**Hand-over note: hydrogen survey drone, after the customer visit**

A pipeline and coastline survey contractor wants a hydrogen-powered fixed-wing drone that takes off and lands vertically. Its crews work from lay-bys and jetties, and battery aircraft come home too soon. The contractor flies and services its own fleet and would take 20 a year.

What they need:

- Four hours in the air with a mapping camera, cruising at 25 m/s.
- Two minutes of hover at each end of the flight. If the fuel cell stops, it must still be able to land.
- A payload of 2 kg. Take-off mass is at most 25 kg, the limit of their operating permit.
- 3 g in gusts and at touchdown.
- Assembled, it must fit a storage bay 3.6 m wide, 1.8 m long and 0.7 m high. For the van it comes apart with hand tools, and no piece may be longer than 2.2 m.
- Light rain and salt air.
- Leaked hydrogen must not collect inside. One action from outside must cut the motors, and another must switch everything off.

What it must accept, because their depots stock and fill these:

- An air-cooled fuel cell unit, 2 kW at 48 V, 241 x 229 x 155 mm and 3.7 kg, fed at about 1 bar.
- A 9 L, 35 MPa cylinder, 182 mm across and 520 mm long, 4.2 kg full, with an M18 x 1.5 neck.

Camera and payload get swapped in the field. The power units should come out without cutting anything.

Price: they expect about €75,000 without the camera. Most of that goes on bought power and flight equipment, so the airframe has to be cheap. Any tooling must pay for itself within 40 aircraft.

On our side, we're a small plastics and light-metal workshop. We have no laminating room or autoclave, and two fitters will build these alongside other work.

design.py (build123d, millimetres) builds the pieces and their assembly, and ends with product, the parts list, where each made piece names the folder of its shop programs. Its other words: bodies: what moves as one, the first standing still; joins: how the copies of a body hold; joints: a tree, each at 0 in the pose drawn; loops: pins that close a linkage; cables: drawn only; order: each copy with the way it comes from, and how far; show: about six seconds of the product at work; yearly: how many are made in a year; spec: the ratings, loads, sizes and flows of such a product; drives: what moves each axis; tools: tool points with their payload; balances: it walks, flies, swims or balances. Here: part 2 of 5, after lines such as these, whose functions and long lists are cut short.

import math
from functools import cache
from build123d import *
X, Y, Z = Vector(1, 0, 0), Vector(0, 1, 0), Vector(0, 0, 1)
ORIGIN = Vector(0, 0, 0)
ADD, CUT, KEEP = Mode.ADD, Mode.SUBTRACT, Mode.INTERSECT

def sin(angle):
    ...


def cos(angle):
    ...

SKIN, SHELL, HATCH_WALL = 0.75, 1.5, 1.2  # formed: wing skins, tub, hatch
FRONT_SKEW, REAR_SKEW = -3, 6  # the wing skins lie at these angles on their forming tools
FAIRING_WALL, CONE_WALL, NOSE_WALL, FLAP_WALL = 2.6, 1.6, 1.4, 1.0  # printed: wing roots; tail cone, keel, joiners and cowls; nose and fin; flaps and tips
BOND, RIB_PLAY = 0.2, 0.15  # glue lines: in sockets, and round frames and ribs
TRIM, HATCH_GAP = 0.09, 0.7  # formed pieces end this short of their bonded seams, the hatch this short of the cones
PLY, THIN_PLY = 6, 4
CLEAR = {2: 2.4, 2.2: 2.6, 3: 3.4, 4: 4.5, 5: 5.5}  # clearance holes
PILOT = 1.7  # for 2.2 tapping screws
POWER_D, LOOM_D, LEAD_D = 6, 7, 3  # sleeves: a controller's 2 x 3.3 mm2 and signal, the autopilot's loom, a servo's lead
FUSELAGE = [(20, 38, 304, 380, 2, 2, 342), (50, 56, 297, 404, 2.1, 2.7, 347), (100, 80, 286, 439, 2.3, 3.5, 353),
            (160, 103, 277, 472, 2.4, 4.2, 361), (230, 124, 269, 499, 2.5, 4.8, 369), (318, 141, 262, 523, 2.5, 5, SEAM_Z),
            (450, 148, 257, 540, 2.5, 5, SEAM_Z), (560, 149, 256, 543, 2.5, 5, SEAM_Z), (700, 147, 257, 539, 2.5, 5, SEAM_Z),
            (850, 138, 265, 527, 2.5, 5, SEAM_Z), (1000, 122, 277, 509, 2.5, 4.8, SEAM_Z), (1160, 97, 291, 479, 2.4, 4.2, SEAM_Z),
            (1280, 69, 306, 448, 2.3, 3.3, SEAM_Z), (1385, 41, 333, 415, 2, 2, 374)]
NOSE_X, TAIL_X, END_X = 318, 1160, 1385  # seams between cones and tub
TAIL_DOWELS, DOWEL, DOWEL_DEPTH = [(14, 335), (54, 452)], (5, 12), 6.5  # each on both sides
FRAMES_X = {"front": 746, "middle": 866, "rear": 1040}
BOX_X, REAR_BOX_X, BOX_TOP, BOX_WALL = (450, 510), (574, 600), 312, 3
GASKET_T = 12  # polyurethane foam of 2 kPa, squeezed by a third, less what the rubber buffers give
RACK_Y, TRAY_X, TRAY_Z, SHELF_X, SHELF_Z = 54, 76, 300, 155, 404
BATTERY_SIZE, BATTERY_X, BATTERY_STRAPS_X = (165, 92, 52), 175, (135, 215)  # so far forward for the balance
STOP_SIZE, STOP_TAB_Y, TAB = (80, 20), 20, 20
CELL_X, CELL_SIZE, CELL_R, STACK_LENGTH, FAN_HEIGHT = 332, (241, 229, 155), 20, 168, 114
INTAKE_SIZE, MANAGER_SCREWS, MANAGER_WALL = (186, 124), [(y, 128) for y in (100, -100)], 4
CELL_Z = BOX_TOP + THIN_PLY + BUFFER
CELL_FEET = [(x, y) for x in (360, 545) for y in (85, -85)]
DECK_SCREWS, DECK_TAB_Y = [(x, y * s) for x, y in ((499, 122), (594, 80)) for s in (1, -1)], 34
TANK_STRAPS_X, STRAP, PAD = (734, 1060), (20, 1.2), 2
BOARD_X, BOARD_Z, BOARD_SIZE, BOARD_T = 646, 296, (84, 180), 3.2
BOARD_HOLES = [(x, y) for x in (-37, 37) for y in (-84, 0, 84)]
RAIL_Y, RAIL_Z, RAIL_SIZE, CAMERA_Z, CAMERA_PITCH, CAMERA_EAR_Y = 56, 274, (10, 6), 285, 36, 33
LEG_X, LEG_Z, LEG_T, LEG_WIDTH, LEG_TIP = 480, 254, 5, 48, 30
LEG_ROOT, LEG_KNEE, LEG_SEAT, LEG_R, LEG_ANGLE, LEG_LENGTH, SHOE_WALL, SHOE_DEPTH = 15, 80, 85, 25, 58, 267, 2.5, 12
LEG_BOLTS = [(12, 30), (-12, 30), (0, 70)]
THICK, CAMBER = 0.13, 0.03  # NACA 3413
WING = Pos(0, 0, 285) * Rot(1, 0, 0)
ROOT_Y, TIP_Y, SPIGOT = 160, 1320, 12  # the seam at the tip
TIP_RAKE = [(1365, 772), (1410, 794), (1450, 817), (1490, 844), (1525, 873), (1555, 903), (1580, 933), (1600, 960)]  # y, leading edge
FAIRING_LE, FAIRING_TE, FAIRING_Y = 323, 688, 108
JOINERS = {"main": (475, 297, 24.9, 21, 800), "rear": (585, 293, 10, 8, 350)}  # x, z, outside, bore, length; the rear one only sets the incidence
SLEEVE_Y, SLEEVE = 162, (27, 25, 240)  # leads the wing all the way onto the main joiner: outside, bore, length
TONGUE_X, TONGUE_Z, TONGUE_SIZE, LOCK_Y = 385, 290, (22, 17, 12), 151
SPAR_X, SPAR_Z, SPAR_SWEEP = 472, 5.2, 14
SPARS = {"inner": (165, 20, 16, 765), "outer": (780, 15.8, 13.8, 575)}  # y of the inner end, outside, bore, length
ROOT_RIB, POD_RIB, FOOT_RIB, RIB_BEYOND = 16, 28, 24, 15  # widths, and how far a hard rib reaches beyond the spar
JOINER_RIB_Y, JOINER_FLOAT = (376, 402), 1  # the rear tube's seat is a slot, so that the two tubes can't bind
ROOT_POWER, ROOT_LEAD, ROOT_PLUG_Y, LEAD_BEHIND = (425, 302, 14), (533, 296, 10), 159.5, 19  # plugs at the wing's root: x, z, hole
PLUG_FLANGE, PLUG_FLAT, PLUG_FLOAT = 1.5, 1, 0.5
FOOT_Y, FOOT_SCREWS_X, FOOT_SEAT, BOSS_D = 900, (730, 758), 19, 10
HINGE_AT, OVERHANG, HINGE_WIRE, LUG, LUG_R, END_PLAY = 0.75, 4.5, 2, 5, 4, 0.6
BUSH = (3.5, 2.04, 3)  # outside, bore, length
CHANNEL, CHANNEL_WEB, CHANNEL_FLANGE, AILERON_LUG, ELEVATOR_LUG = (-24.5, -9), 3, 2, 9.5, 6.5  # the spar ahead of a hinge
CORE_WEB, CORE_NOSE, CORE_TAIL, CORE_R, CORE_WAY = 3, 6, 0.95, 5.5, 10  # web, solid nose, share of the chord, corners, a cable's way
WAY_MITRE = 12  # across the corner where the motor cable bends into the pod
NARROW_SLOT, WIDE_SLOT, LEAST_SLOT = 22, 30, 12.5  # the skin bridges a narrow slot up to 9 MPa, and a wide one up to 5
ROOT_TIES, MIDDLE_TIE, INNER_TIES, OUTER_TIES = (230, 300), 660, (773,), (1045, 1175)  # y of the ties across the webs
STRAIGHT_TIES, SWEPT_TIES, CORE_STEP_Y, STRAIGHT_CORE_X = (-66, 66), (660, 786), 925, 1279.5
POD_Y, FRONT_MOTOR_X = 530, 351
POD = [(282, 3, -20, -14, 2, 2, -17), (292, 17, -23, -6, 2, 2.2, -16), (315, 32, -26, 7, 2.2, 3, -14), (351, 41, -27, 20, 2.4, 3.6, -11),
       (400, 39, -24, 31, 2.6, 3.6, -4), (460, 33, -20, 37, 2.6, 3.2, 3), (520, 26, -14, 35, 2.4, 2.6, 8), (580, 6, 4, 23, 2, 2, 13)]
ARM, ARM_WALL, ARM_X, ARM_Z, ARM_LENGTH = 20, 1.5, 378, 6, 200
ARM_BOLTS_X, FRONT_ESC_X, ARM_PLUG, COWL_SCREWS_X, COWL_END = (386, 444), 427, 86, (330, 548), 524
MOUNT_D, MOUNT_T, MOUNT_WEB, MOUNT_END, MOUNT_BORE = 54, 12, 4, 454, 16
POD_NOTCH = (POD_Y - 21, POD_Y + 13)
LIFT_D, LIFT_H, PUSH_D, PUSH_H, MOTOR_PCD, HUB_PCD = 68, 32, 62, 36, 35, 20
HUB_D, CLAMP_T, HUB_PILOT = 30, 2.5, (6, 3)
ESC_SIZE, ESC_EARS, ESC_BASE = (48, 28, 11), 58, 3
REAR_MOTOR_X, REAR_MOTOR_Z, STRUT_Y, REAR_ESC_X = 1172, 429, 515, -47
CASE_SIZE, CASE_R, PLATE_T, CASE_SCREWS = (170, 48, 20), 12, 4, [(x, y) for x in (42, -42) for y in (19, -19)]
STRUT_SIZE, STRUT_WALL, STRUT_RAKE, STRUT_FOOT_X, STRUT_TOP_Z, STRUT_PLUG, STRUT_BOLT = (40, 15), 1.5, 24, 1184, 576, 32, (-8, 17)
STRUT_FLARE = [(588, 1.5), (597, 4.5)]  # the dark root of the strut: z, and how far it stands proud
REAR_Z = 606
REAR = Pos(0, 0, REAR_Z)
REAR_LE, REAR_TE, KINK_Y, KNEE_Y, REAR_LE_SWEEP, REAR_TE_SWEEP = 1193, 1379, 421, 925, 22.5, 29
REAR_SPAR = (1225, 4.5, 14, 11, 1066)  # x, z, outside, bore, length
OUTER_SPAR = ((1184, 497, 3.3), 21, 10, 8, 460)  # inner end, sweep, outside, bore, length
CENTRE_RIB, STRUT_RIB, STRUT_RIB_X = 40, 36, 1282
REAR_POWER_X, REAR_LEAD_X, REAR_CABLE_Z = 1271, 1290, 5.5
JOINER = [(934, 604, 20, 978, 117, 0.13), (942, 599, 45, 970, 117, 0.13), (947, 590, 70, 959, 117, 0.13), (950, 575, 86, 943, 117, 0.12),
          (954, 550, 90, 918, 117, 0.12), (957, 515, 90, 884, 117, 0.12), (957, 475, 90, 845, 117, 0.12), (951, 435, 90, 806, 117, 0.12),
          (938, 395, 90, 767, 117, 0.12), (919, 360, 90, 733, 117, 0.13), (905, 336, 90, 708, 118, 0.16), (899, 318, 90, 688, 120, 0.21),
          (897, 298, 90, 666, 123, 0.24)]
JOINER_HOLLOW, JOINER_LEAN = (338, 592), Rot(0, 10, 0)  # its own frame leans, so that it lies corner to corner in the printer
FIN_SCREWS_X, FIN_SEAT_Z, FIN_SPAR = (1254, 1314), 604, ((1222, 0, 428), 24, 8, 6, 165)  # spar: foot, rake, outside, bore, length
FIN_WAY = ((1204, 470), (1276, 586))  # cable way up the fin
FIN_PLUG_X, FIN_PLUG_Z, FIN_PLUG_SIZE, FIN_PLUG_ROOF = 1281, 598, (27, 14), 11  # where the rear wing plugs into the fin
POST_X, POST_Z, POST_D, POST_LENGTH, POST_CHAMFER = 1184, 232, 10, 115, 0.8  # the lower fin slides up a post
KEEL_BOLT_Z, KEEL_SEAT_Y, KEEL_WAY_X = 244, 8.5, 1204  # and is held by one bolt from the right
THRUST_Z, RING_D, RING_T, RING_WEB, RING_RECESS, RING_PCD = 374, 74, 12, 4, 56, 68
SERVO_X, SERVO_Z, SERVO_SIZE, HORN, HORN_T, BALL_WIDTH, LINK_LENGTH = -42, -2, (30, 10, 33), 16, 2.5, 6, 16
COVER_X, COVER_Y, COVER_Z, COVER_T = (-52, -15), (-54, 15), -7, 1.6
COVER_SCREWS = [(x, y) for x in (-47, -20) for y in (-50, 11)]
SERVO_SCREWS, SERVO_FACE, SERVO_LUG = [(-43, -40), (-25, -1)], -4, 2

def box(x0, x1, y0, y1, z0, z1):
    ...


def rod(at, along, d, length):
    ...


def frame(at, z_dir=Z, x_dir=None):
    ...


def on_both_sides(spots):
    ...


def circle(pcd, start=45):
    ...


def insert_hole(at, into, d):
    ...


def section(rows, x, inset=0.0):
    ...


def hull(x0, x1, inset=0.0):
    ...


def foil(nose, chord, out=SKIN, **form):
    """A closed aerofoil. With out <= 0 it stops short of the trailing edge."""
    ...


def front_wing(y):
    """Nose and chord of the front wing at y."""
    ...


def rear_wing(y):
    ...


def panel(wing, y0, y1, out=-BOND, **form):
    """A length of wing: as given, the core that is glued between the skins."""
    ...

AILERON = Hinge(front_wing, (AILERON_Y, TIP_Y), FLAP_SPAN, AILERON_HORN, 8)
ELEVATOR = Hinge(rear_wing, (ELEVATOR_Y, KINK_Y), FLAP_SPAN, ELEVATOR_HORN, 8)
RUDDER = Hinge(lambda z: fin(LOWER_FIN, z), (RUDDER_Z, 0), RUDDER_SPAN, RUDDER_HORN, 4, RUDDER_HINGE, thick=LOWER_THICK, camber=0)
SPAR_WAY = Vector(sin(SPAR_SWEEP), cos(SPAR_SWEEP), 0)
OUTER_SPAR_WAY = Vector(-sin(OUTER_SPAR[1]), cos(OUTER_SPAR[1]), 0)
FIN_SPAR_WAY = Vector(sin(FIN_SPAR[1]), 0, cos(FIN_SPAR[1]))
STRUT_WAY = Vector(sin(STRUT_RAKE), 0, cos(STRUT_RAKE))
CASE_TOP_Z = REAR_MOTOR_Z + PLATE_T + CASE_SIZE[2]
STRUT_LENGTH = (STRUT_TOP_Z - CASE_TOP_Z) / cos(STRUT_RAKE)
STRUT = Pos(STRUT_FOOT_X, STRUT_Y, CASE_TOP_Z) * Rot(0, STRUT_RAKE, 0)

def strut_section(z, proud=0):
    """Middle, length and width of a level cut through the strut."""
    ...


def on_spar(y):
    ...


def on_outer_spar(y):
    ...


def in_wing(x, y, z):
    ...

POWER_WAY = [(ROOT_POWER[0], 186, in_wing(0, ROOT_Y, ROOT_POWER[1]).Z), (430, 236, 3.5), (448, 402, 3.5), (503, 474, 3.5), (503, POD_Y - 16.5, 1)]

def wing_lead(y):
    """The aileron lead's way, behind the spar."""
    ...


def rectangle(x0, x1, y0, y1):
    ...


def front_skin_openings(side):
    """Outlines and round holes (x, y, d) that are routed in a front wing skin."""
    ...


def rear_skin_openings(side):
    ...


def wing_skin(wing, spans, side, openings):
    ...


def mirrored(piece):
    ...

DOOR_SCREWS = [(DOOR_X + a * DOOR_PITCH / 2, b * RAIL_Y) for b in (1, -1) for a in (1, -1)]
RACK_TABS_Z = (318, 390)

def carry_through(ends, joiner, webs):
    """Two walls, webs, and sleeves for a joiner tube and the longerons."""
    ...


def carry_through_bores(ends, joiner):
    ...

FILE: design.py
@cache
def make_rear_box():
    """Carries the rear joiner and, on three arms, the distribution board."""
    with BuildPart() as part:
        add(carry_through(REAR_BOX_X, "rear", (20, 80, 122)))
        for y in sorted({y for _, y in BOARD_HOLES}):
            add(box(REAR_BOX_X[1] - 1, BOARD_X + BOARD_HOLES[-1][0], y - 2, y + 2, BOARD_Z - 22, BOARD_Z - 6))
        add([rod((BOARD_X + x, y, BOARD_Z), -Z, 7.4, 22) for x, y in BOARD_HOLES])
        add(carry_through_bores(REAR_BOX_X, "rear") + [insert_hole((BOARD_X + x, y, BOARD_Z), -Z, 3) for x, y in BOARD_HOLES], mode=CUT)
    return part.part


@cache
def make_deck():
    """Screwed to both boxes; its front rests by two tabs in the nose frame."""
    front, half = NOSE_X + PLY + 1, 96
    side = [(front, DECK_TAB_Y + TAB), (CELL_FEET[0][0] - 10, half), (REAR_BOX_X[1], half)]
    with BuildPart() as part:
        with BuildSketch(Plane.XY.offset(BOX_TOP)) as plan:
            Polygon(*((x, -y) for x, y in side), *reversed(side), align=None)
            fillet(plan.vertices(), 8)
            with Locations((NOSE_X, DECK_TAB_Y), (NOSE_X, -DECK_TAB_Y)):
                RectangleRounded(16, TAB, 2, align=(Align.MIN, Align.CENTER))
            with Locations((DECK_SCREWS[0][0], 0)):
                SlotOverall(2 * DECK_SCREWS[0][1] + 16, 22, rotation=90)
            with Locations((405, 0), (545, 0)):
                RectangleRounded(66, 136, 14, mode=CUT)
            with Locations(*CELL_FEET):
                Circle(CLEAR[4] / 2, mode=CUT)
            with Locations(*DECK_SCREWS):
                Circle(CLEAR[3] / 2, mode=CUT)
        extrude(amount=THIN_PLY)
    return part.part


@cache
def make_gasket():
    """Drawn at its free thickness: the stack presses into it."""
    with BuildPart() as part:
        with BuildSketch(Plane((NOSE_X + PLY, 0, CELL_Z + CELL_SIZE[2] / 2), x_dir=Y, z_dir=X)):
            RectangleRounded(*CELL_SIZE[1:], CELL_R)
            RectangleRounded(*INTAKE_SIZE, 8, mode=CUT)
        extrude(amount=GASKET_T)
    return part.part


RACK_TABS_X, RACK_TAB_LENGTH, SHELF_HOLE = (200, 285), 24, (180, 30)


def rack_plate(x0, z, corner, slots):
    """A floor of the nose rack, notched for the cheeks' tabs."""
    with BuildPart() as part:
        with BuildSketch(Plane.XY.offset(z)) as plan:
            with Locations((x0, 0)):
                Rectangle(NOSE_X - x0, 2 * (RACK_Y + THIN_PLY), align=(Align.MIN, Align.CENTER))
            chamfer(plan.vertices().group_by(Axis.X)[0], corner)
            with Locations(*[(x, s * (RACK_Y + THIN_PLY)) for x in RACK_TABS_X for s in (1, -1)]):
                Rectangle(RACK_TAB_LENGTH + BOND, 2 * THIN_PLY, mode=CUT)
            for x, y, length, width in slots:
                with Locations((x, y)):
                    RectangleRounded(length, width, 1.5, mode=CUT)
        extrude(amount=THIN_PLY)
    return part.part


STOPS_X = [BATTERY_X + s * (BATTERY_SIZE[0] / 2 + 0.5 + THIN_PLY / 2) for s in (-1, 1)]


@cache
def make_battery_tray():
    straps = [(x, s * (BATTERY_SIZE[1] / 2 + 0.5), STRAP[0] + 2, 4) for x in BATTERY_STRAPS_X for s in (1, -1)]
    with BuildPart() as part:
        add(rack_plate(TRAY_X, TRAY_Z, 22, straps + [(x, 0, 36, 60) for x in (135, 175, 215, 290)]))
        with BuildSketch(Plane.XY.offset(TRAY_Z)):
            with Locations(*[(x, s * STOP_TAB_Y) for x in STOPS_X for s in (1, -1)]):
                Rectangle(THIN_PLY + BOND, TAB + BOND)
        extrude(amount=THIN_PLY, mode=CUT)
    return part.part


@cache
def make_battery_stop():
    """Stands in the tray, at each end of the battery."""
    with BuildPart() as part:
        with BuildSketch(Plane.YZ) as face:
            Rectangle(*STOP_SIZE, align=(Align.CENTER, Align.MIN))
            fillet(face.vertices().group_by(Axis.Y)[-1], 8)
            with Locations((STOP_TAB_Y, 0), (-STOP_TAB_Y, 0)):
                Rectangle(TAB, 2 * THIN_PLY)
        extrude(amount=THIN_PLY / 2, both=True)
    return part.part


@cache
def make_shelf():
    return rack_plate(SHELF_X, SHELF_Z, 16, [(*SHELF_HOLE, 20, 20)])


@cache
def make_cheek():
    low = TRAY_Z + THIN_PLY
    with BuildPart() as part:
        with BuildSketch(Plane.XZ):
            with Locations((SHELF_X + 16, low)):
                Rectangle(NOSE_X - SHELF_X - 16, SHELF_Z - low, align=Align.MIN)
            with Locations(*[(x, (low + SHELF_Z) / 2) for x in RACK_TABS_X]):
                Rectangle(RACK_TAB_LENGTH, SHELF_Z - low + 2 * THIN_PLY)
            with Locations(*[(NOSE_X, z) for z in RACK_TABS_Z]):
                Rectangle(PLY, TAB, align=(Align.MIN, Align.CENTER))
            Polygon((TRAY_X + 36, low), (SHELF_X + 16, low), (SHELF_X + 16, low + 45), (TRAY_X + 36, low + 10), align=None)
            with Locations((210, (low + SHELF_Z) / 2), (276, (low + SHELF_Z) / 2)):
                RectangleRounded(56, SHELF_Z - low - 20, 10, mode=CUT)
        extrude(amount=THIN_PLY / 2, both=True)
    return part.part


RAIL_X = (FRAMES_X["front"], FRAMES_X["middle"] + PLY)


@cache
def make_rail():
    """Its two M4 holes hold the door, or a payload of up to 2 kg that hangs in the door's place."""
    with BuildPart() as part:
        add(box(*RAIL_X, -RAIL_SIZE[0] / 2, RAIL_SIZE[0] / 2, 0, RAIL_SIZE[1]))
        add([rod((x, 0, 0), Z, 4, RAIL_SIZE[1]) for x, _ in DOOR_SCREWS[:2]], mode=CUT)
    return part.part


LEG_SLANT = Pos(0, LEG_KNEE, -LEG_T - LEG_R) * Rot(-LEG_ANGLE, 0, 0) * Pos(0, 0, LEG_R)  # y down the leg, z through it


@cache
def make_leg():
    with BuildPart() as part:
        with BuildSketch(Plane.XY.offset(-LEG_T)):
            with Locations((0, LEG_ROOT)):
                Rectangle(LEG_WIDTH, LEG_KNEE - LEG_ROOT, align=(Align.CENTER, Align.MIN))
            with Locations(*LEG_BOLTS):
                Circle(CLEAR[5] / 2, mode=CUT)
        extrude(amount=LEG_T)
        revolve(part.faces().sort_by(Axis.Y)[-1], Axis((0, LEG_KNEE, -LEG_T - LEG_R), -X), LEG_ANGLE)
        with BuildSketch(Plane(LEG_SLANT)):
            Polygon((-LEG_WIDTH / 2, 0), (LEG_WIDTH / 2, 0), (LEG_TIP / 2, LEG_LENGTH), (-LEG_TIP / 2, LEG_LENGTH), align=None)
        extrude(amount=LEG_T)
    return part.part


RING_HOLES = circle(RING_PCD)


@cache
def make_tail_cone():
    """Four dowels set it on the tail frame. The keel post's socket is braced to a pad that is bonded to the frame too."""
    wall_x, foot, top, pad = END_X - 9, Vector(FIN_SPAR[0]), POST_Z + POST_LENGTH, 24
    with BuildPart() as room:
        add(hull(TAIL_X + THIN_PLY, wall_x, CONE_WALL))
        add(Solid.extrude(Face(section(FUSELAGE, TAIL_X + THIN_PLY + 1, 9)), X * -8))
        add([rod((POST_X, 0, 280), Z, POST_D + 6, top + 3 - 280), box(TAIL_X - 5, TAIL_X + 2.5, -pad, pad, 280, top + 3), box(TAIL_X, POST_X, -1, 1, 280, top),
             *(rod((TAIL_X - 5, y, z), X, 16, DOWEL_DEPTH + 7) for y, z in on_both_sides(TAIL_DOWELS)),
             rod(foot - FIN_SPAR_WAY * 3, FIN_SPAR_WAY, FIN_SPAR[2] + 6, 70),
             Pos(foot) * Rot(0, FIN_SPAR[1], 0) * box(-1.5, 1.5, -90, 90, 0, 70)], mode=CUT)
        with BuildSketch(Plane.XY.offset(top)):
            Polygon((TAIL_X + 2.5, -pad), (POST_X, -POST_D / 2 - 2), (POST_X, POST_D / 2 + 2), (TAIL_X + 2.5, pad), align=None)
        extrude(amount=3, mode=CUT)
    with BuildPart() as part:
        add(hull(TAIL_X, END_X))
        add(room.part, mode=CUT)
        add([rod((TAIL_X, y, z), X, DOWEL[0] + BOND / 2, DOWEL_DEPTH) for y, z in on_both_sides(TAIL_DOWELS)], mode=CUT)
        with BuildSketch(Plane.XY.offset(452)):  # cable way into the fin
            with Locations((FIN_WAY[0][0] - 6, 0)):
                SlotOverall(46, 14)
        extrude(amount=40, mode=CUT)
        add([rod((KEEL_WAY_X, 0, 280), Z, 10, 30), rod((POST_X, 0, top), -Z, POST_D + BOND, POST_LENGTH), rod(foot, FIN_SPAR_WAY, FIN_SPAR[2] + BOND, 80),
             rod((wall_x - 1, 0, THRUST_Z), X, RING_RECESS - 4, 12), *(insert_hole((END_X, y, THRUST_Z + z), -X, 3) for y, z in RING_HOLES)], mode=CUT)
    return part.part


@cache
def make_dowel():
    with BuildPart() as part:
        Cylinder(DOWEL[0] / 2, DOWEL[1], align=(Align.CENTER, Align.CENTER, Align.MIN))
        chamfer(part.edges().filter_by(GeomType.CIRCLE), 0.4)
    return part.part


@cache
def make_keel_post():
    with BuildPart() as part:
        Cylinder(POST_D / 2, POST_LENGTH, align=(Align.CENTER, Align.CENTER, Align.MIN))
        chamfer(part.edges().filter_by(GeomType.CIRCLE), POST_CHAMFER)
        add(rod((0, POST_D / 2, KEEL_BOLT_Z - POST_Z), -Y, 4, POST_D), mode=CUT)
    return part.part


# ================================================================ Control surfaces


def bush_seats(hinge):
    """Three frames on a surface's hinge line, each with z into the seat of a bush."""
    ends = ((LUG + END_PLAY, Y), ((hinge.span + LUG) / 2 + 1, Y), (hinge.span - LUG - END_PLAY, -Y))
    return [frame(Y * y, way, X) for y, way in ends]


def flap(hinge):
    """A control surface in its hinge's frame: round nose, hollow bays, a slot for the middle lug, and the horn."""

    def profile(y, wall=0.0):
        r, tail = hinge.radius(y) - wall, hinge.chord(y) * (0.78 if wall else 1)
        edge = hinge.radius(y) + (SKIN - hinge.radius(y)) * tail / hinge.chord(y) - wall
        corners = [(0, y, r), (tail, y, edge), (tail, y, -edge), (0, y, -r)]
        return Wire([*Wire.make_polygon(corners, close=False).edges(), Edge.make_three_point_arc(corners[3], (-r, y, 0), corners[0])])

    y0, y1, middle = LUG + END_PLAY, hinge.span - LUG - END_PLAY, hinge.span / 2
    walls = sorted([(y0, y0 + 5), (middle - 8, middle + 8), (hinge.horn - 3, hinge.horn + HORN_T + 3), (y1 - 5, y1)])
    bay = Pos(0, hinge.horn, 0) * Rot(0, -hinge.tilt, 0)
    with BuildPart() as part:
        add(Solid.make_loft([profile(y0), profile(y1)], ruled=True))
        add([Solid.make_loft([profile(a[1], FLAP_WALL), profile(b[0], FLAP_WALL)], ruled=True) for a, b in zip(walls, walls[1:]) if b[0] - a[1] > 5], mode=CUT)
        with BuildSketch(Plane(bay * Rot(90, 0, 0))):
            Polygon((2, -4.5), (-3, -HORN + 1), (2.5, -HORN - 2.4), (20, -5), (20, -3), align=None)
            with Locations((0, -HORN)):
                Circle(3.5)
                Circle(CLEAR[2] / 2, mode=CUT)
        extrude(amount=HORN_T, dir=Y)
        add([rod(ORIGIN, Y, HINGE_WIRE + 0.4, hinge.span), rod(X * 10, Y, 4.2, hinge.span),  # the larger hole lets the powder out
             box(-12, LUG_R + 2, middle - LUG / 2 - 1, middle + LUG / 2 + 1, -12, 12)], mode=CUT)
        add([seat * rod(ORIGIN, Z, BUSH[0] + BOND / 2, BUSH[2]) for seat in bush_seats(hinge)], mode=CUT)
    return part.part


def middle_lug(hinge):
    y = (hinge.span - LUG) / 2
    return [hinge.place * shape for shape in (rod(Y * y, Y, 2 * LUG_R, LUG), box(-10, 0, y, y + LUG, -LUG_R + 0.5, LUG_R - 0.5))]


def bay_frame(hinge):
    return hinge.bay * box(*COVER_X, *COVER_Y, COVER_Z, 0.5)


def bay_openings(hinge):
    """Room for the servo, a notch for its lead, and pilot holes for the cover."""
    shapes = [box(COVER_X[0] + 1.7, COVER_X[1] - 2.5, COVER_Y[0] + 8, COVER_Y[1] - 8, -20, SERVO_Z + SERVO_SIZE[1] / 2 + 1),
              box(-33, -24, COVER_Y[0] - 12, COVER_Y[0] + 9, -5, 3), *(rod((x, y, COVER_Z), Z, PILOT, 7) for x, y in COVER_SCREWS),
              box(COVER_X[0] - 0.3, COVER_X[1] + 0.3, COVER_Y[0] - 0.3, COVER_Y[1] + 0.3, -20, COVER_Z)]
    return [hinge.bay * shape for shape in shapes]


def hinge_spar(hinge, wing, end_lug):
    """A channel that closes the wing ahead of a surface, with three lugs and the servo's frame."""
    span, start, web = hinge.span, hinge.place.position.Y, CHANNEL[1] - CHANNEL_WEB
    with BuildPart() as room:
        add(panel(wing, start - 8, start + span + 8, -BOND - CHANNEL_FLANGE, upto=0.8))
        add(hinge.place * box(CHANNEL[0] - 1, web, LUG, span - LUG, -20, 20), mode=KEEP)
        add(hinge.bay * box(COVER_X[1] - 2.5, 0, COVER_Y[0] - 10, COVER_Y[1] + 10, -20, 20), mode=CUT)
    with BuildPart() as part:
        add([hinge.place * box(*CHANNEL, 0, span, -20, 20), *(hinge.place * box(web - 3, LUG_R + 1, y, y + end_lug, -20, 20) for y in (LUG - end_lug, span - LUG))])
        add(room.part, mode=CUT)
        add([hinge.bay * box(COVER_X[0] + 0.2, web - 1, y, y + 10.8, -12, 30) for y in (COVER_Y[0] - 3, COVER_Y[1] - 7.8)])  # a rib at each end of the servo
        add(panel(wing, start - 10, start + span + 10), mode=KEEP)
        add([bay_frame(hinge), *middle_lug(hinge)])
        add([*bay_openings(hinge), hinge.place * rod(-Y * LUG, Y, HINGE_WIRE + 0.1, span + 2 * LUG)], mode=CUT)
    return part.part


@cache
def make_aileron():
    return flap(AILERON)


@cache
def make_elevator():
    return flap(ELEVATOR)


@cache
def make_rudder():
    return mirrored(flap(RUDDER))


@cache
def make_aileron_spar():
    return hinge_spar(AILERON, front_wing, AILERON_LUG)


@cache
def make_elevator_spar():
    return hinge_spar(ELEVATOR, rear_wing, ELEVATOR_LUG)


@cache
def make_hinge_wire(length):
    with BuildPart() as part:
        Cylinder(HINGE_WIRE / 2, length, align=(Align.CENTER, Align.CENTER, Align.MIN))
    return part.part


@cache
def make_servo_cover():
    with BuildPart() as part:
        with BuildSketch(Plane.XY.offset(COVER_Z)):
            with Locations((sum(COVER_X) / 2, sum(COVER_Y) / 2)):
                RectangleRounded(COVER_X[1] - COVER_X[0], COVER_Y[1] - COVER_Y[0], 3)
            with Locations((SERVO_X, HORN_T / 2)):
                Rectangle(15, HORN_T + 2, mode=CUT)
            with Locations(*COVER_SCREWS):
                Circle(CLEAR[2.2] / 2, mode=CUT)
        extrude(amount=-COVER_T)
        add([rod((x, y, COVER_Z), Z, 5.4, SERVO_Z - SERVO_LUG / 2 - COVER_Z) for x, y in SERVO_SCREWS])
        add([rod((x, y, SERVO_Z), -Z, PILOT, 10) for x, y in SERVO_SCREWS], mode=CUT)
    return part.part


# ================================================================ Foam cores


def beside(line, by):
    return lambda y: line(y) + by


def chord_line(wing, share):
    return lambda y: wing(y)[0].X + share * wing(y)[1]


def rounded(corners):
    with BuildSketch() as plan:
        Polygon(*corners, align=None)
        fillet(plan.vertices(), CORE_R)
    return plan.sketch


def strip(y0, y1, front, back, grow=0.0):
    """The plan between two stations and two lines, which give x from y."""
    y0, y1 = y0 - grow, y1 + grow
    return rounded([(front(y0) - grow, y0), (back(y0) + grow, y0), (back(y1) + grow, y1), (front(y1) - grow, y1)])


def slots(ties, front, back, widest):
    """Even slots between two lines, in each bay from tie to tie."""
    shapes = []
    for y0, y1 in zip(ties, ties[1:]):
        least, most = sorted(back(y) - front(y) + CORE_WEB for y in (y0, y1))
        count = min(math.ceil(most / (widest + CORE_WEB)), int(least / (LEAST_SLOT + CORE_WEB)))
        webs = [lambda y, k=k: front(y) + (back(y) - front(y) + CORE_WEB) * k / count for k in range(count + 1)]
        shapes += [strip(y0 + CORE_WEB / 2, y1 - CORE_WEB / 2, a, beside(b, -CORE_WEB)) for a, b in zip(webs, webs[1:])]
    return shapes


class Core:
    """A core's plan. Open from below: seats (start, end, diameter) for tubes, and ways (points, roof) for cables. Openings go right through."""

    def __init__(self, wing, span, seats, ways, openings, upto=CORE_TAIL):
        self.wing, self.span, self.seats, self.ways, self.openings, self.upto = wing, span, seats, ways, openings, upto


def foam_core(core):
    with BuildPart() as part:
        add(panel(core.wing, *core.span, upto=core.upto))
        for start, end, d in core.seats:
            with BuildSketch(Plane(start, x_dir=Z.cross(end - start), z_dir=end - start)):
                Circle(d / 2)
                Rectangle(d, 30, align=(Align.CENTER, Align.MAX))
            extrude(amount=(end - start).length, mode=CUT)
        for points, roof in core.ways:
            with BuildSketch(Plane.XY.offset(roof)):
                for (x0, y0), (x1, y1) in zip(points, points[1:]):
                    SlotCenterPoint(((x0 + x1) / 2, (y0 + y1) / 2), (x1, y1), CORE_WAY)
            extrude(amount=-40, mode=CUT)
        with BuildSketch():
            add(core.openings)
        extrude(amount=40, both=True, mode=CUT)
    return part.part


def hard_rib(wing, y0, y1, front, back):
    """The blank of a rib that is let into a window of the core, which sets its station."""
    with BuildPart() as part:
        add(panel(wing, y0 - 1, y1 + 1))
        extrude(strip(y0, y1, front, back), amount=40, both=True, mode=KEEP)
    return part.part


# ================================================================ Front wing

FRONT_SPANS = (ROOT_Y + TRIM, TIP_Y - TRIM)


@cache
def make_wing_skin(side):
    with BuildPart() as part:
        add(wing_skin(front_wing, FRONT_SPANS, side, front_skin_openings(side)), rotation=(0, 0, FRONT_SKEW))
    return part.part


def joiner_bores(y0, y1, play=0.3):
    level = in_wing(0, 1, 0) - in_wing(0, 0, 0)
    return [rod(in_wing(x, y0 - 2, z), level, d + play, y1 - y0 + 4) for x, z, d, _, length in JOINERS.values() if y0 < length / 2]


def spar_bore(y0, y1):
    return rod(on_spar(y0 - 6), SPAR_WAY, SPARS["inner"][1] + BOND, (y1 - y0 + 12) / SPAR_WAY.Y)


def spar_line(y):
    return on_spar(y).X


def on_sleeve(y):
    return in_wing(JOINERS["main"][0], y, JOINERS["main"][1])


def sleeve_bore(y0, y1, wall=0):
    return WING.inverse() * rod((JOINERS["main"][0], y0, JOINERS["main"][1]), Y, SLEEVE[0] + BOND + 2 * wall, y1 - y0)


# The hard ribs' plans: stations, front and back
JOINER_RIB_PLAN = (*JOINER_RIB_Y, lambda y: JOINERS["main"][0] - SLEEVE[0] / 2 - 4.5, beside(spar_line, RIB_BEYOND))
POD_RIB_PLAN = (POD_Y - POD_RIB / 2, POD_Y + POD_RIB / 2, beside(chord_line(front_wing, 0), -10), beside(spar_line, RIB_BEYOND))
FOOT_RIB_PLAN = (FOOT_Y - FOOT_RIB / 2, FOOT_Y + FOOT_RIB / 2, beside(spar_line, -RIB_BEYOND), lambda y: FOOT_SCREWS_X[1] + BOSS_D)
POD_ENTRY = (400, 520, POD_NOTCH[0] - 2, POD_Y)  # where the motor cable leaves the wing for the pod


@cache
def front_core():
    y0, y1, tie = ROOT_Y + ROOT_RIB + BOND, TIP_Y - SPIGOT - BOND, CORE_WEB / 2 + 0.5
    (j0, j1, *_), (p0, p1, *_), (f0, f1, *_) = plans = JOINER_RIB_PLAN, POD_RIB_PLAN, FOOT_RIB_PLAN
    sleeve, inner, outer = SLEEVE[0] + BOND, SPARS["inner"][1] + BOND, SPARS["outer"][1] + BOND
    seats = [(on_sleeve(y0 - 6), on_sleeve(j0 + 10), sleeve), (on_spar(y0 - 6), on_spar(FOOT_Y), inner), (on_spar(FOOT_Y), on_spar(y1 + 6), outer)]
    power = [(ROOT_POWER[0], y0 - 6), *((x, y) for x, y, _ in POWER_WAY)]
    corner_x, corner_y = power[-1]
    mitre = [(corner_x, corner_y - WAY_MITRE), (corner_x - WAY_MITRE, corner_y)]
    ways = [(power[:3], POWER_WAY[0][2] + 4), *((way, POWER_WAY[1][2] + 4) for way in (power[2:], mitre)),
            ([tuple(wing_lead(y))[:2] for y in (y0 - 6, CORE_STEP_Y + 8)], SPAR_Z + 4)]
    nose, tail = beside(chord_line(front_wing, 0), CORE_NOSE), beside(chord_line(front_wing, CORE_TAIL), -CORE_WEB)
    walls = lambda line, d: [beside(line, s * (d / 2 + CORE_WEB + 0.3)) for s in (-1, 1)]
    (sleeve_front, sleeve_back), (front, back), (outer_front, outer_back) = walls(lambda y: on_sleeve(y).X, sleeve), walls(spar_line, inner), walls(spar_line, outer)
    root, middle, outboard = (y0 + tie, *ROOT_TIES, j0 - tie), (p1 + tie, MIDDLE_TIE), (MIDDLE_TIE, *INNER_TIES, f0 - tie)
    # Between sleeve and spar the core is solid up to the second tie, as a single slot there would be too wide for the skin
    bays = [(root, nose, sleeve_front, NARROW_SLOT), (root[2:], sleeve_back, front, NARROW_SLOT), (root, back, tail, NARROW_SLOT),
            ((j1 + tie, POD_ENTRY[2] - tie), nose, front, NARROW_SLOT), ((j1 + tie, p0 - tie), back, tail, NARROW_SLOT),
            (middle, nose, front, NARROW_SLOT), (middle, back, tail, NARROW_SLOT), (outboard, nose, front, WIDE_SLOT), (outboard, back, tail, WIDE_SLOT),
            ((f1 + tie, *OUTER_TIES, y1 - tie), nose, outer_front, WIDE_SLOT)]
    servo = AILERON.plan(AILERON.bay, COVER_X[0] - 0.5, 0, COVER_Y[0] - 6, COVER_Y[1] + 6)
    openings = [*(shape for bay in bays for shape in slots(*bay)), *(strip(*plan, BOND) for plan in plans), rounded(rectangle(*POD_ENTRY)),
                strip(CORE_STEP_Y, y1 + 10, outer_back, beside(tail, 12)), rounded(servo)]
    return Core(front_wing, (y0, y1), seats, ways, openings)


@cache
def make_wing_core():
    return foam_core(front_core())


@cache
def make_joiner_rib():
    """Hands the wing's bending from the spar to the end of the sleeve."""
    y0, y1 = JOINER_RIB_Y
    middle, web = (y0 + y1) / 2, 3
    with BuildPart() as part:
        add(hard_rib(front_wing, *JOINER_RIB_PLAN))
        for way in (Y, -Y):
            with BuildSketch(Plane(Vector((on_sleeve(middle).X + spar_line(middle)) / 2, middle, 7) + way * web / 2, x_dir=X, z_dir=way)):
                SlotOverall(60, 24)
            extrude(amount=y1 - y0, mode=CUT)
        add([sleeve_bore(y0 - 2, y1 + 2), spar_bore(y0, y1)], mode=CUT)
    return part.part


def tongue(play=0.0):
    """The wing's lock: level with the joiner tubes."""
    width, length, height = TONGUE_SIZE
    block = box(TONGUE_X - width / 2 - play, TONGUE_X + width / 2 + play, ROOT_Y - length - play, ROOT_Y + 3, TONGUE_Z, TONGUE_Z + height + play)
    return WING.inverse() * (block if play else block.chamfer(1, None, block.edges().group_by(Axis.Y)[0]))


def plug_shell(hole, length, play=0.0):
    """The outside of either half of a root plug, along z from their meeting face: a flange for its depth, and a flat that clocks it."""
    r = (hole - BOND) / 2 + play
    with BuildPart() as part:
        with BuildSketch():
            Circle(r)
            with Locations((r - PLUG_FLAT, 0)):
                Rectangle(r, 2 * r, align=(Align.MIN, Align.CENTER), mode=CUT)
        extrude(amount=length)
        add(rod(Z * -3 * bool(play), Z, 2 * (r + PLUG_FLANGE), PLUG_FLANGE + 3 * bool(play)))
    return part.part


def root_plug_seats(way):
    return [WING.inverse() * frame((x, ROOT_PLUG_Y, z), way, X) * plug_shell(d, ROOT_RIB + 2, BOND / 2) for x, z, d in (ROOT_POWER, ROOT_LEAD)]


def root_plug_bosses(y0, y1):
    return [WING.inverse() * rod((x, y0, z), Y, d + 5, y1 - y0) for x, z, d in (ROOT_POWER, ROOT_LEAD)]


@cache
def make_root_rib():
    """A web and a rim, with bosses for sleeve, spar, plugs and incidence tube. Both tubes find a cone."""
    (x, z, d), y0, y1, level = JOINERS["rear"][:3], ROOT_Y, ROOT_Y + ROOT_RIB, WING.inverse()
    with BuildPart() as room:
        add(panel(front_wing, y0 + 3, y1 + 1, -BOND - 2, upto=0.84))
        add([sleeve_bore(y0, y1 + 2, 2.5), rod(on_spar(y0 - 4), SPAR_WAY, SPARS["inner"][1] + 5, 30), *root_plug_bosses(y0, y1 + 2),
             level * box(x - 8, x + 8, y0, y1 + 2, z - 30, z + 30)], mode=CUT)
    with BuildPart() as part:
        add(panel(front_wing, y0, y1))
        add(room.part, mode=CUT)
        add(tongue())
        mouth = level * Solid.make_cone(SLEEVE[1] / 2 + 2, SLEEVE[1] / 2, 3, Plane((JOINERS["main"][0], SLEEVE_Y - 3, JOINERS["main"][1]), z_dir=Y))
        add([sleeve_bore(SLEEVE_Y, y1 + 2), mouth, *root_plug_seats(Y), level * Solid.make_cone(d / 2 + 2, d / 2, 3, Plane((x, y0 - 1, z), z_dir=Y))], mode=CUT)
        with BuildSketch(Plane(level * frame((x, y0 - 1, z), Y, X))):
            SlotOverall(d + BOND + JOINER_FLOAT, d + BOND)
        extrude(amount=ROOT_RIB + 2, mode=CUT)
        add(rod(on_spar(SPARS["inner"][0]), SPAR_WAY, SPARS["inner"][1] + BOND, 20), mode=CUT)
        add(level * rod((TONGUE_X, LOCK_Y, TONGUE_Z), Z, 5, TONGUE_SIZE[2]), mode=CUT)
    return part.part


LOCK_SEAT_Z = TONGUE_Z - 7


@cache
def make_root_fairing():
    fairing = lambda y: (Vector(FAIRING_LE, y, 0), FAIRING_TE - FAIRING_LE)
    with BuildPart() as room:
        add(panel(fairing, FAIRING_Y - 1, ROOT_Y - 3, SKIN - FAIRING_WALL, upto=0.85))
        add([*joiner_bores(FAIRING_Y - 2, ROOT_Y, 8), *root_plug_bosses(ROOT_Y - 11, ROOT_Y), box(TONGUE_X - 15, TONGUE_X + 15, ROOT_Y - 21, ROOT_Y, -30, 19)], mode=CUT)
    with BuildPart() as part:
        add(panel(fairing, FAIRING_Y, ROOT_Y, SKIN))
        add(room.part, mode=CUT)
        add(WING.inverse() * hull(NOSE_X - 10, FAIRING_TE + 22, -RIB_PLAY), mode=CUT)
        add([*joiner_bores(FAIRING_Y, ROOT_Y), *root_plug_seats(-Y), tongue(0.4)], mode=CUT)
        add([WING.inverse() * rod((TONGUE_X, LOCK_Y, z), -Z, d, 30) for z, d in ((TONGUE_Z, CLEAR[4]), (LOCK_SEAT_Z, 8))], mode=CUT)
    return part.part


COWL_SEATS = (0, 27.5)
ARM_LOW = ARM_Z - ARM / 2
MOUNT_Z = ARM_LOW - MOUNT_T
POD_INSERT_Z = 23.5


@cache
def make_pod_rib():
    y0, y1, *_ = POD_RIB_PLAN
    half = (ARM + BOND) / 2
    with BuildPart() as part:
        add(hard_rib(front_wing, *POD_RIB_PLAN))
        add([box(0, ARM_X + ARM_LENGTH, POD_Y - half, POD_Y + half, ARM_Z - half, ARM_Z + half), spar_bore(y0, y1), box(*POD_ENTRY, -30, 30),
             rod((COWL_SCREWS_X[1], POD_Y, POD_INSERT_Z), Z, 8, 5), rod((COWL_SCREWS_X[1], POD_Y, POD_INSERT_Z), -Z, 4, 10)], mode=CUT)
    return part.part


FOOT_HEAD_Z = 3


@cache
def make_foot_rib():
    """Takes the joiner's two screws. The aileron's lead lies in a notch."""
    y0, y1, *_ = FOOT_RIB_PLAN
    with BuildPart() as part:
        add(hard_rib(front_wing, *FOOT_RIB_PLAN))
        add([rod((x, FOOT_Y, 4), Z, BOSS_D, FOOT_SEAT - 4) for x in FOOT_SCREWS_X])
        add([spar_bore(y0, y1), Pos(wing_lead(FOOT_Y)) * Rot(0, 0, -SPAR_SWEEP) * box(-2.5, 2.5, -FOOT_RIB, FOOT_RIB, -20, 2.5)], mode=CUT)
        add([rod((x, FOOT_Y, z), -Z, d, 30) for x in FOOT_SCREWS_X for z, d in ((FOOT_SEAT, CLEAR[4]), (FOOT_HEAD_Z, 7.8))], mode=CUT)
    return part.part


@cache
def make_wing_tip():
    cuts = [front_wing(TIP_Y)] + [(Vector(x, y, 0), front_wing(y)[0].X + front_wing(y)[1] - x) for y, x in TIP_RAKE]
    hollow = [(nose + X * 0.8, chord - 2) for nose, chord in cuts[:6]]
    spar_end = SPARS["outer"][0] + SPARS["outer"][3] * SPAR_WAY.Y
    with BuildPart() as room:
        add(Solid.make_loft([foil(*cut, SKIN - FLAP_WALL, upto=0.88) for cut in hollow]))
        add([box(0, 1000, TIP_Y - 1, TIP_Y + 3, -30, 30), Pos(on_spar(TIP_Y)) * Rot(0, 0, -SPAR_SWEEP) * box(-10, 10, -5, spar_end - TIP_Y + 4, -30, 30)], mode=CUT)
    with BuildPart() as part:
        add(Solid.make_loft([foil(*cut) for cut in cuts]))
        add(panel(front_wing, TIP_Y - SPIGOT, TIP_Y, upto=0.68))
        add(room.part, mode=CUT)
        add(rod(on_spar(spar_end), -SPAR_WAY, SPARS["outer"][1] + BOND, 50), mode=CUT)
        add([rod(on_spar(TIP_Y - SPIGOT - 2) + X * x, SPAR_WAY, 8, 20) for x in (-22, 24)], mode=CUT)  # let the powder out
    return part.part


@cache
def pod_body(inset=0.0):
    x0, x1 = (POD[0][0] + 8, POD[-1][0] - 14) if inset else (POD[0][0], POD[-1][0])
    spots = [x0 + (x1 - x0) * (k / 18) ** 1.4 for k in range(19)]
    return Pos(0, POD_Y, 0) * Solid.make_loft([section(POD, x, inset) for x in spots])


def cowl(side):
    with BuildPart() as part:
        add(pod_body())
        add(pod_body(CONE_WALL), mode=CUT)
        if side > 0:
            add([rod((COWL_SCREWS_X[0], POD_Y, ARM_LOW), Z, 9, 16.5), rod((COWL_SCREWS_X[1], POD_Y, 25.5), Z, 11, 4.5)])
        add(panel(front_wing, POD_Y - 60, POD_Y + 60, SKIN + BOND), mode=CUT)
        split(bisect_by=Plane.XY, keep=Keep.TOP if side > 0 else Keep.BOTTOM)
    return part.part

@cache
def make_upper_cowl():
    with BuildPart() as part:
        add(cowl(1))
        add([rod((COWL_SCREWS_X[0], POD_Y, ARM_LOW), Z, 9, 5), rod((COWL_SCREWS_X[1], POD_Y, POD_INSERT_Z), Z, 7, 4)])
        add([rod((x, POD_Y, z), Z, d, 40) for x, seat in zip(COWL_SCREWS_X, COWL_SEATS) for z, d in ((ARM_LOW, CLEAR[3]), (seat, 6.2))], mode=CUT)
    return part.part


@cache
def make_lower_cowl():
    with BuildPart() as part:
        add(cowl(-1))
        split(bisect_by=Plane.YZ.offset(COWL_END), keep=Keep.BOTTOM)
        add(rod((FRONT_MOTOR_X, POD_Y, MOUNT_Z + 4), -Z, LIFT_D + 4, 30), mode=CUT)
    return part.part


def arm_holes():
    return [*(rod((x - ARM_X, 0, -ARM), Z, CLEAR[4], 2 * ARM) for x in ARM_BOLTS_X),
            *(rod((FRONT_ESC_X + s * ESC_EARS / 2 - ARM_X, -ARM, 0), Y, CLEAR[3], 2 * ARM) for s in (1, -1))]


@cache
def make_arm():
    """Square tube, along x from the motor's end."""
    with BuildPart() as part:
        with BuildSketch(Plane.YZ):
            Rectangle(ARM, ARM)
            Rectangle(ARM - 2 * ARM_WALL, ARM - 2 * ARM_WALL, mode=CUT)
        extrude(amount=ARM_LENGTH)
        add(arm_holes(), mode=CUT)
    return part.part


@cache
def make_arm_plug():
    """Keeps the bolts from crushing the arm."""
    side = ARM - 2 * ARM_WALL - BOND
    with BuildPart() as part:
        with BuildSketch(Plane.YZ):
            RectangleRounded(side, side, 1.5)
        extrude(amount=ARM_PLUG)
        chamfer(part.edges().group_by(Axis.X)[-1], 1)
        add(arm_holes(), mode=CUT)
    return part.part


MOUNT_TAPS = [(x - FRONT_MOTOR_X, 4) for x in ARM_BOLTS_X] + [(COWL_SCREWS_X[0] - FRONT_MOTOR_X, 3)]
MOUNT_POCKETS = [*circle(MOTOR_PCD), *((x, 0) for x in (54, 74))]
MOUNT_POCKET_D = 12


def mount_outline():
    with BuildSketch() as plan:
        Circle(MOUNT_D / 2)
        Rectangle(MOUNT_END - FRONT_MOTOR_X, ARM, align=(Align.MIN, Align.CENTER))
        fillet(plan.vertices().filter_by(lambda v: abs(v.Y) > 1), 6)
    return plan.sketch


@cache
def make_front_mount():
    """The motor hangs under z = 0; the arm lies on its tail."""
    with BuildPart() as part:
        extrude(mount_outline(), amount=MOUNT_T)
        add([rod((x, y, MOUNT_WEB), Z, MOUNT_POCKET_D, MOUNT_T) for x, y in MOUNT_POCKETS], mode=CUT)
        holes = [(x, y, CLEAR[4]) for x, y in circle(MOTOR_PCD)] + [(x, 0, d) for x, d in MOUNT_TAPS] + [(0, 0, MOUNT_BORE)]
        add([rod((x, y, 0), Z, d, MOUNT_T) for x, y, d in holes], mode=CUT)
    return part.part


@cache
def make_propeller_clamp():
    with BuildPart() as part:
        with BuildSketch():
            Circle(HUB_D / 2)
            Circle(HUB_PILOT[0] / 2, mode=CUT)
            with Locations(*circle(HUB_PCD)):
                Circle(CLEAR[3] / 2, mode=CUT)
        extrude(amount=CLAMP_T)
    return part.part


# ================================================================ Rear wing

REAR_SPANS = (TRIM - KNEE_Y, -KINK_Y, KINK_Y, KNEE_Y - TRIM)


@cache
def make_rear_skin(side):
    with BuildPart() as part:
        add(wing_skin(rear_wing, REAR_SPANS, side, rear_skin_openings(side)), rotation=(0, 0, REAR_SKEW))
    return part.part


KINK_RIB_Y = KINK_Y - THIN_PLY / 2


@cache
def make_kink_rib():
    """Plywood, about its own middle plane; the two cores hold it between them."""
    nose, chord = rear_wing(0)
    with BuildPart() as part:
        with BuildSketch(Plane.XZ):
            add(Face(foil(nose, chord, -RIB_PLAY / 2, up=Y, upto=0.86)))
            with Locations(REAR_SPAR[:2]):
                Circle(REAR_SPAR[2] / 2 + RIB_PLAY, mode=CUT)
            with Locations((REAR_POWER_X, REAR_CABLE_Z)):
                SlotOverall(16, 10, mode=CUT)
        extrude(amount=THIN_PLY / 2, both=True)
    return part.part


STRAIGHT_CORE_Y = (CENTRE_RIB / 2 + KINK_Y - THIN_PLY) / 2
STRUT_RIB_PLAN = (STRUT_Y - STRUT_RIB / 2, STRUT_Y + STRUT_RIB / 2, beside(chord_line(rear_wing, 0), CORE_NOSE), lambda y: STRUT_RIB_X)
STRUT_CABLE_X = 1263


def rear_spar_seat(y0, y1):
    x, z, d = REAR_SPAR[:3]
    return Vector(x, y0, z), Vector(x, y1, z), d + BOND


def rear_spar_walls():
    return [lambda y, s=s: REAR_SPAR[0] + s * ((REAR_SPAR[2] + BOND) / 2 + CORE_WEB) for s in (-1, 1)]


@cache
def straight_core():
    """About its own middle, so that it serves on both sides; it ends ahead of the elevator's servo."""
    half, (nose, chord), (front, back) = STRAIGHT_CORE_Y - CENTRE_RIB / 2 - BOND, rear_wing(0), rear_spar_walls()
    ties = (CORE_WEB / 2 - half, *STRAIGHT_TIES, half - CORE_WEB / 2)
    openings = slots(ties, lambda y: nose.X + CORE_NOSE, front, WIDE_SLOT) + slots(ties, back, lambda y: STRAIGHT_CORE_X - CORE_WEB, WIDE_SLOT)
    way = [(REAR_POWER_X, s * (half + 6)) for s in (-1, 1)]
    return Core(rear_wing, (-half, half), [rear_spar_seat(-half - 6, half + 6)], [(way, REAR_CABLE_Z + 4)], openings, (STRAIGHT_CORE_X - nose.X) / chord)


@cache
def swept_core():
    y0, y1, tie, (s0, s1, *_) = KINK_Y + BOND, KNEE_Y - SPIGOT - BOND, CORE_WEB / 2 + 0.5, STRUT_RIB_PLAN
    nose, tail = beside(chord_line(rear_wing, 0), CORE_NOSE), beside(chord_line(rear_wing, CORE_TAIL), -CORE_WEB)
    outer_front, outer_back = (beside(lambda y: on_outer_spar(y).X, s * (OUTER_SPAR[2] / 2 + CORE_WEB + 0.7)) for s in (-1, 1))
    (front, back), inboard, outboard = rear_spar_walls(), (y0 + tie, s0 - tie), (s1 + tie, *SWEPT_TIES, y1 - tie)
    bays = [(inboard, nose, front), (inboard, back, tail), (outboard, nose, outer_front), (outboard, outer_back, tail)]
    seats = [rear_spar_seat(y0 - 6, s0 + 8), (on_outer_spar(s1 - 10), on_outer_spar(y1 + 6), OUTER_SPAR[2] + BOND)]
    way = [(REAR_POWER_X, y0 - 6), (REAR_POWER_X, y0 + 16), (STRUT_CABLE_X, s0 + 6)]
    openings = [*(shape for bay in bays for shape in slots(*bay, WIDE_SLOT)), strip(*STRUT_RIB_PLAN, BOND)]
    return Core(rear_wing, (y0, y1), seats, [(way, REAR_CABLE_Z + 4)], openings)


@cache
def make_straight_core():
    return foam_core(straight_core())


@cache
def make_swept_core():
    return foam_core(swept_core())


def rear_spar_bore():
    x, z, d, _, length = REAR_SPAR
    return rod((x, -length / 2 - 1, z), Y, d + BOND, length + 2)


FIN_HEAD_Z = 6


@cache
def make_centre_rib():
    """Stands on the fin, holds the wing's plug in a pocket, and lets its cables out to both sides."""
    half, web = CENTRE_RIB / 2, FIN_PLUG_SIZE[1] / 2 + 2.5
    with BuildPart() as room:
        add([panel(rear_wing, s * web, s * (half + 1), -BOND - 2, upto=0.7) for s in (1, -1)])
        add(rod((REAR_SPAR[0], -half - 2, REAR_SPAR[1]), Y, REAR_SPAR[2] + 6, CENTRE_RIB + 4), mode=CUT)
    with BuildPart() as part:
        add(panel(rear_wing, -half, half))
        add([room.part, *(rod((x, 0, FIN_SEAT_Z - REAR_Z), -Z, BOSS_D + 0.6, 14) for x in FIN_SCREWS_X)], mode=CUT)
        add([rear_spar_bore(), box(FIN_SCREWS_X[1] + 12, 1400, 3 - half, half - 3, -20, 20)], mode=CUT)
        with BuildSketch(Plane((FIN_PLUG_X, 0, FIN_PLUG_ROOF))):
            RectangleRounded(*(size + BOND for size in FIN_PLUG_SIZE), 3)
        extrude(amount=-30, mode=CUT)
        add([rod((x, -half, REAR_CABLE_Z), Y, d, CENTRE_RIB) for x, d in ((REAR_POWER_X, POWER_D + 3), (REAR_LEAD_X, LEAD_D + 3))], mode=CUT)
        add([rod((x, 0, z), Z, d, 40) for x in FIN_SCREWS_X for z, d in ((-20, CLEAR[4]), (FIN_HEAD_Z, 7.8))], mode=CUT)
    return part.part


def strut_plug(z0, z1):
    """What goes into an end of the strut, from z0 to z1 along it, in the aircraft's frame."""
    x, y = (size / 2 - STRUT_WALL - BOND / 2 for size in STRUT_SIZE)
    block = box(-x, x, -y, y, z0, z1)
    return STRUT * block.chamfer(0.8, None, block.edges().group_by(Axis.Z)[0 if z0 > 0 else -1])


def strut_bores():
    return [STRUT * rod((STRUT_BOLT[0], -20, z), Y, CLEAR[4], 40) for z in STRUT_BOLTS_Z]


STRUT_BOLTS_Z = (STRUT_BOLT[1], STRUT_LENGTH - STRUT_BOLT[1] - 4)
STRUT_WAY_X = 8  # the cable's bore, behind the strut's middle


@cache
def make_strut_rib():
    y0, down, way_top = STRUT_RIB_PLAN[0], REAR.inverse(), (STRUT_FLARE[-1][0] - CASE_TOP_Z) / cos(STRUT_RAKE) + 14
    with BuildPart() as part:
        for z, proud in ((STRUT_TOP_Z, 0), *STRUT_FLARE):
            x, length, width = strut_section(z, proud)
            with BuildSketch(Plane((x, STRUT_Y, z - REAR_Z))):
                Rectangle(length, width)
        loft()
        extrude(part.faces().sort_by(Axis.Z)[-1], amount=9, dir=STRUT_WAY)
        add(hard_rib(rear_wing, *STRUT_RIB_PLAN))
        add(down * strut_plug(STRUT_LENGTH - STRUT_PLUG, STRUT_LENGTH + 9))
        add([rear_spar_bore(), rod(Vector(OUTER_SPAR[0]) - OUTER_SPAR_WAY * 8, OUTER_SPAR_WAY, OUTER_SPAR[2] + BOND, 60),
             down * STRUT * rod((STRUT_WAY_X, 0, way_top), -Z, 9, way_top), down * strut_bores()[1],
             box(STRUT_CABLE_X - 9, STRUT_CABLE_X + 9, y0 - 1, STRUT_Y + 3, -6, 10.5),
             rod((REAR_SPAR[0] - 22, y0 - 1, REAR_SPAR[1]), Y, 15, STRUT_RIB + 2)], mode=CUT)
    return part.part


@cache
def make_strut():
    """Rectangular tube along z, its ends mitred level."""
    with BuildPart() as part:
        with BuildSketch(Plane.XY.offset(-20)):
            Rectangle(*STRUT_SIZE)
            Rectangle(*(size - 2 * STRUT_WALL for size in STRUT_SIZE), mode=CUT)
        extrude(amount=STRUT_LENGTH + 40)
        for z, keep in ((0, Keep.TOP), (STRUT_LENGTH, Keep.BOTTOM)):
            split(bisect_by=Plane(Pos(0, 0, z) * Rot(0, -STRUT_RAKE, 0)), keep=keep)
        add([STRUT.inverse() * bore for bore in strut_bores()], mode=CUT)
    return part.part


CASE = Pos(REAR_MOTOR_X, STRUT_Y, REAR_MOTOR_Z)


@cache
def make_rear_pod():
    """The case over a rear motor's controller, with its plug for the strut."""
    (length, width, height), here = CASE_SIZE, CASE.inverse()
    with BuildPart() as part:
        with BuildSketch(Plane.XY.offset(PLATE_T)):
            RectangleRounded(length, width, CASE_R)
        extrude(amount=height)
        fillet(part.edges().group_by(Axis.Z)[-1], 3)
        add(here * strut_plug(-10, STRUT_PLUG))
        with BuildSketch(Plane.XY.offset(-10)):
            RectangleRounded(length - 5, width - 5, CASE_R - 2.5)
            with Locations(*CASE_SCREWS):
                Circle(4.5, mode=CUT)
        extrude(amount=10 + PLATE_T + height - 4, mode=CUT)
        add([here * STRUT * rod((STRUT_WAY_X, 0, -10), Z, 9, 50), here * strut_bores()[0], *(insert_hole((x, y, PLATE_T), Z, 3) for x, y in CASE_SCREWS)], mode=CUT)
    return part.part


PLATE_TAPS = [REAR_ESC_X + s * ESC_EARS / 2 for s in (1, -1)]
PLATE_SLOT = (64, 26, 20)  # a vent: x, length, width


def plate_outline():
    with BuildSketch() as plan:
        RectangleRounded(*CASE_SIZE[:2], CASE_R)
        with Locations((PLATE_SLOT[0], 0)):
            SlotOverall(*PLATE_SLOT[1:], mode=CUT)
        Circle(MOUNT_BORE / 2, mode=CUT)
    return plan.sketch


@cache
def make_rear_mount():
    """Floor of a rear pod: the motor hangs under it, and it cools the controller."""
    with BuildPart() as part:
        extrude(plate_outline(), amount=PLATE_T)
        holes = [(x, y, CLEAR[4]) for x, y in circle(MOTOR_PCD)] + [(x, y, CLEAR[3]) for x, y in CASE_SCREWS] + [(x, 0, 3) for x in PLATE_TAPS]
        add([rod((x, y, 0), Z, d, PLATE_T) for x, y, d in holes], mode=CUT)
    return part.part


@cache
def make_joiner():
    """The downturned end of the rear wing, which stands on the front wing."""
    nose, chord = rear_wing(KNEE_Y)
    rows = [(KNEE_Y, REAR_Z, 0, nose.X, chord, THICK), *JOINER]

    def cut(row, out, **form):
        y, z, turn, x, length, thick = row
        return foil((x, y, z), length, out, up=Vector(0, sin(turn), cos(turn)), thick=thick, camber=CAMBER * (1 - turn / 90), **form)

    with BuildPart() as room:
        add(Solid.make_loft([cut(row, SKIN - CONE_WALL, upto=0.84) for row in rows]))
        add(box(600, 1200, FOOT_Y - 40, FOOT_Y + 100, *JOINER_HOLLOW), mode=KEEP)
    with BuildPart() as fitted:
        add(Solid.make_loft([cut(row, SKIN) for row in rows]))
        add(room.part, mode=CUT)
        add(REAR * panel(rear_wing, KNEE_Y - SPIGOT, KNEE_Y, upto=0.8))
        add(WING * panel(front_wing, FOOT_Y - 40, FOOT_Y + 40, SKIN + BOND), mode=CUT)
        add(WING * box(600, 900, FOOT_Y - 40, FOOT_Y + 40, -30, 3), mode=CUT)
        add(REAR * rod(Vector(OUTER_SPAR[0]), OUTER_SPAR_WAY, OUTER_SPAR[2] + BOND, OUTER_SPAR[4] + 1), mode=CUT)
        add([WING * shape for x in FOOT_SCREWS_X for shape in (rod((x, FOOT_Y, FOOT_SEAT), -Z, BOSS_D + 0.6, 30), insert_hole((x, FOOT_Y, FOOT_SEAT), Z, 4))], mode=CUT)
        add(WING * rod((sum(FOOT_SCREWS_X) / 2, FOOT_Y + 1, 0), Vector(0, 0.2, 1), 5, 42), mode=CUT)  # lets the powder out
    with BuildPart() as part:
        add(JOINER_LEAN.inverse() * fitted.part)
    return part.part
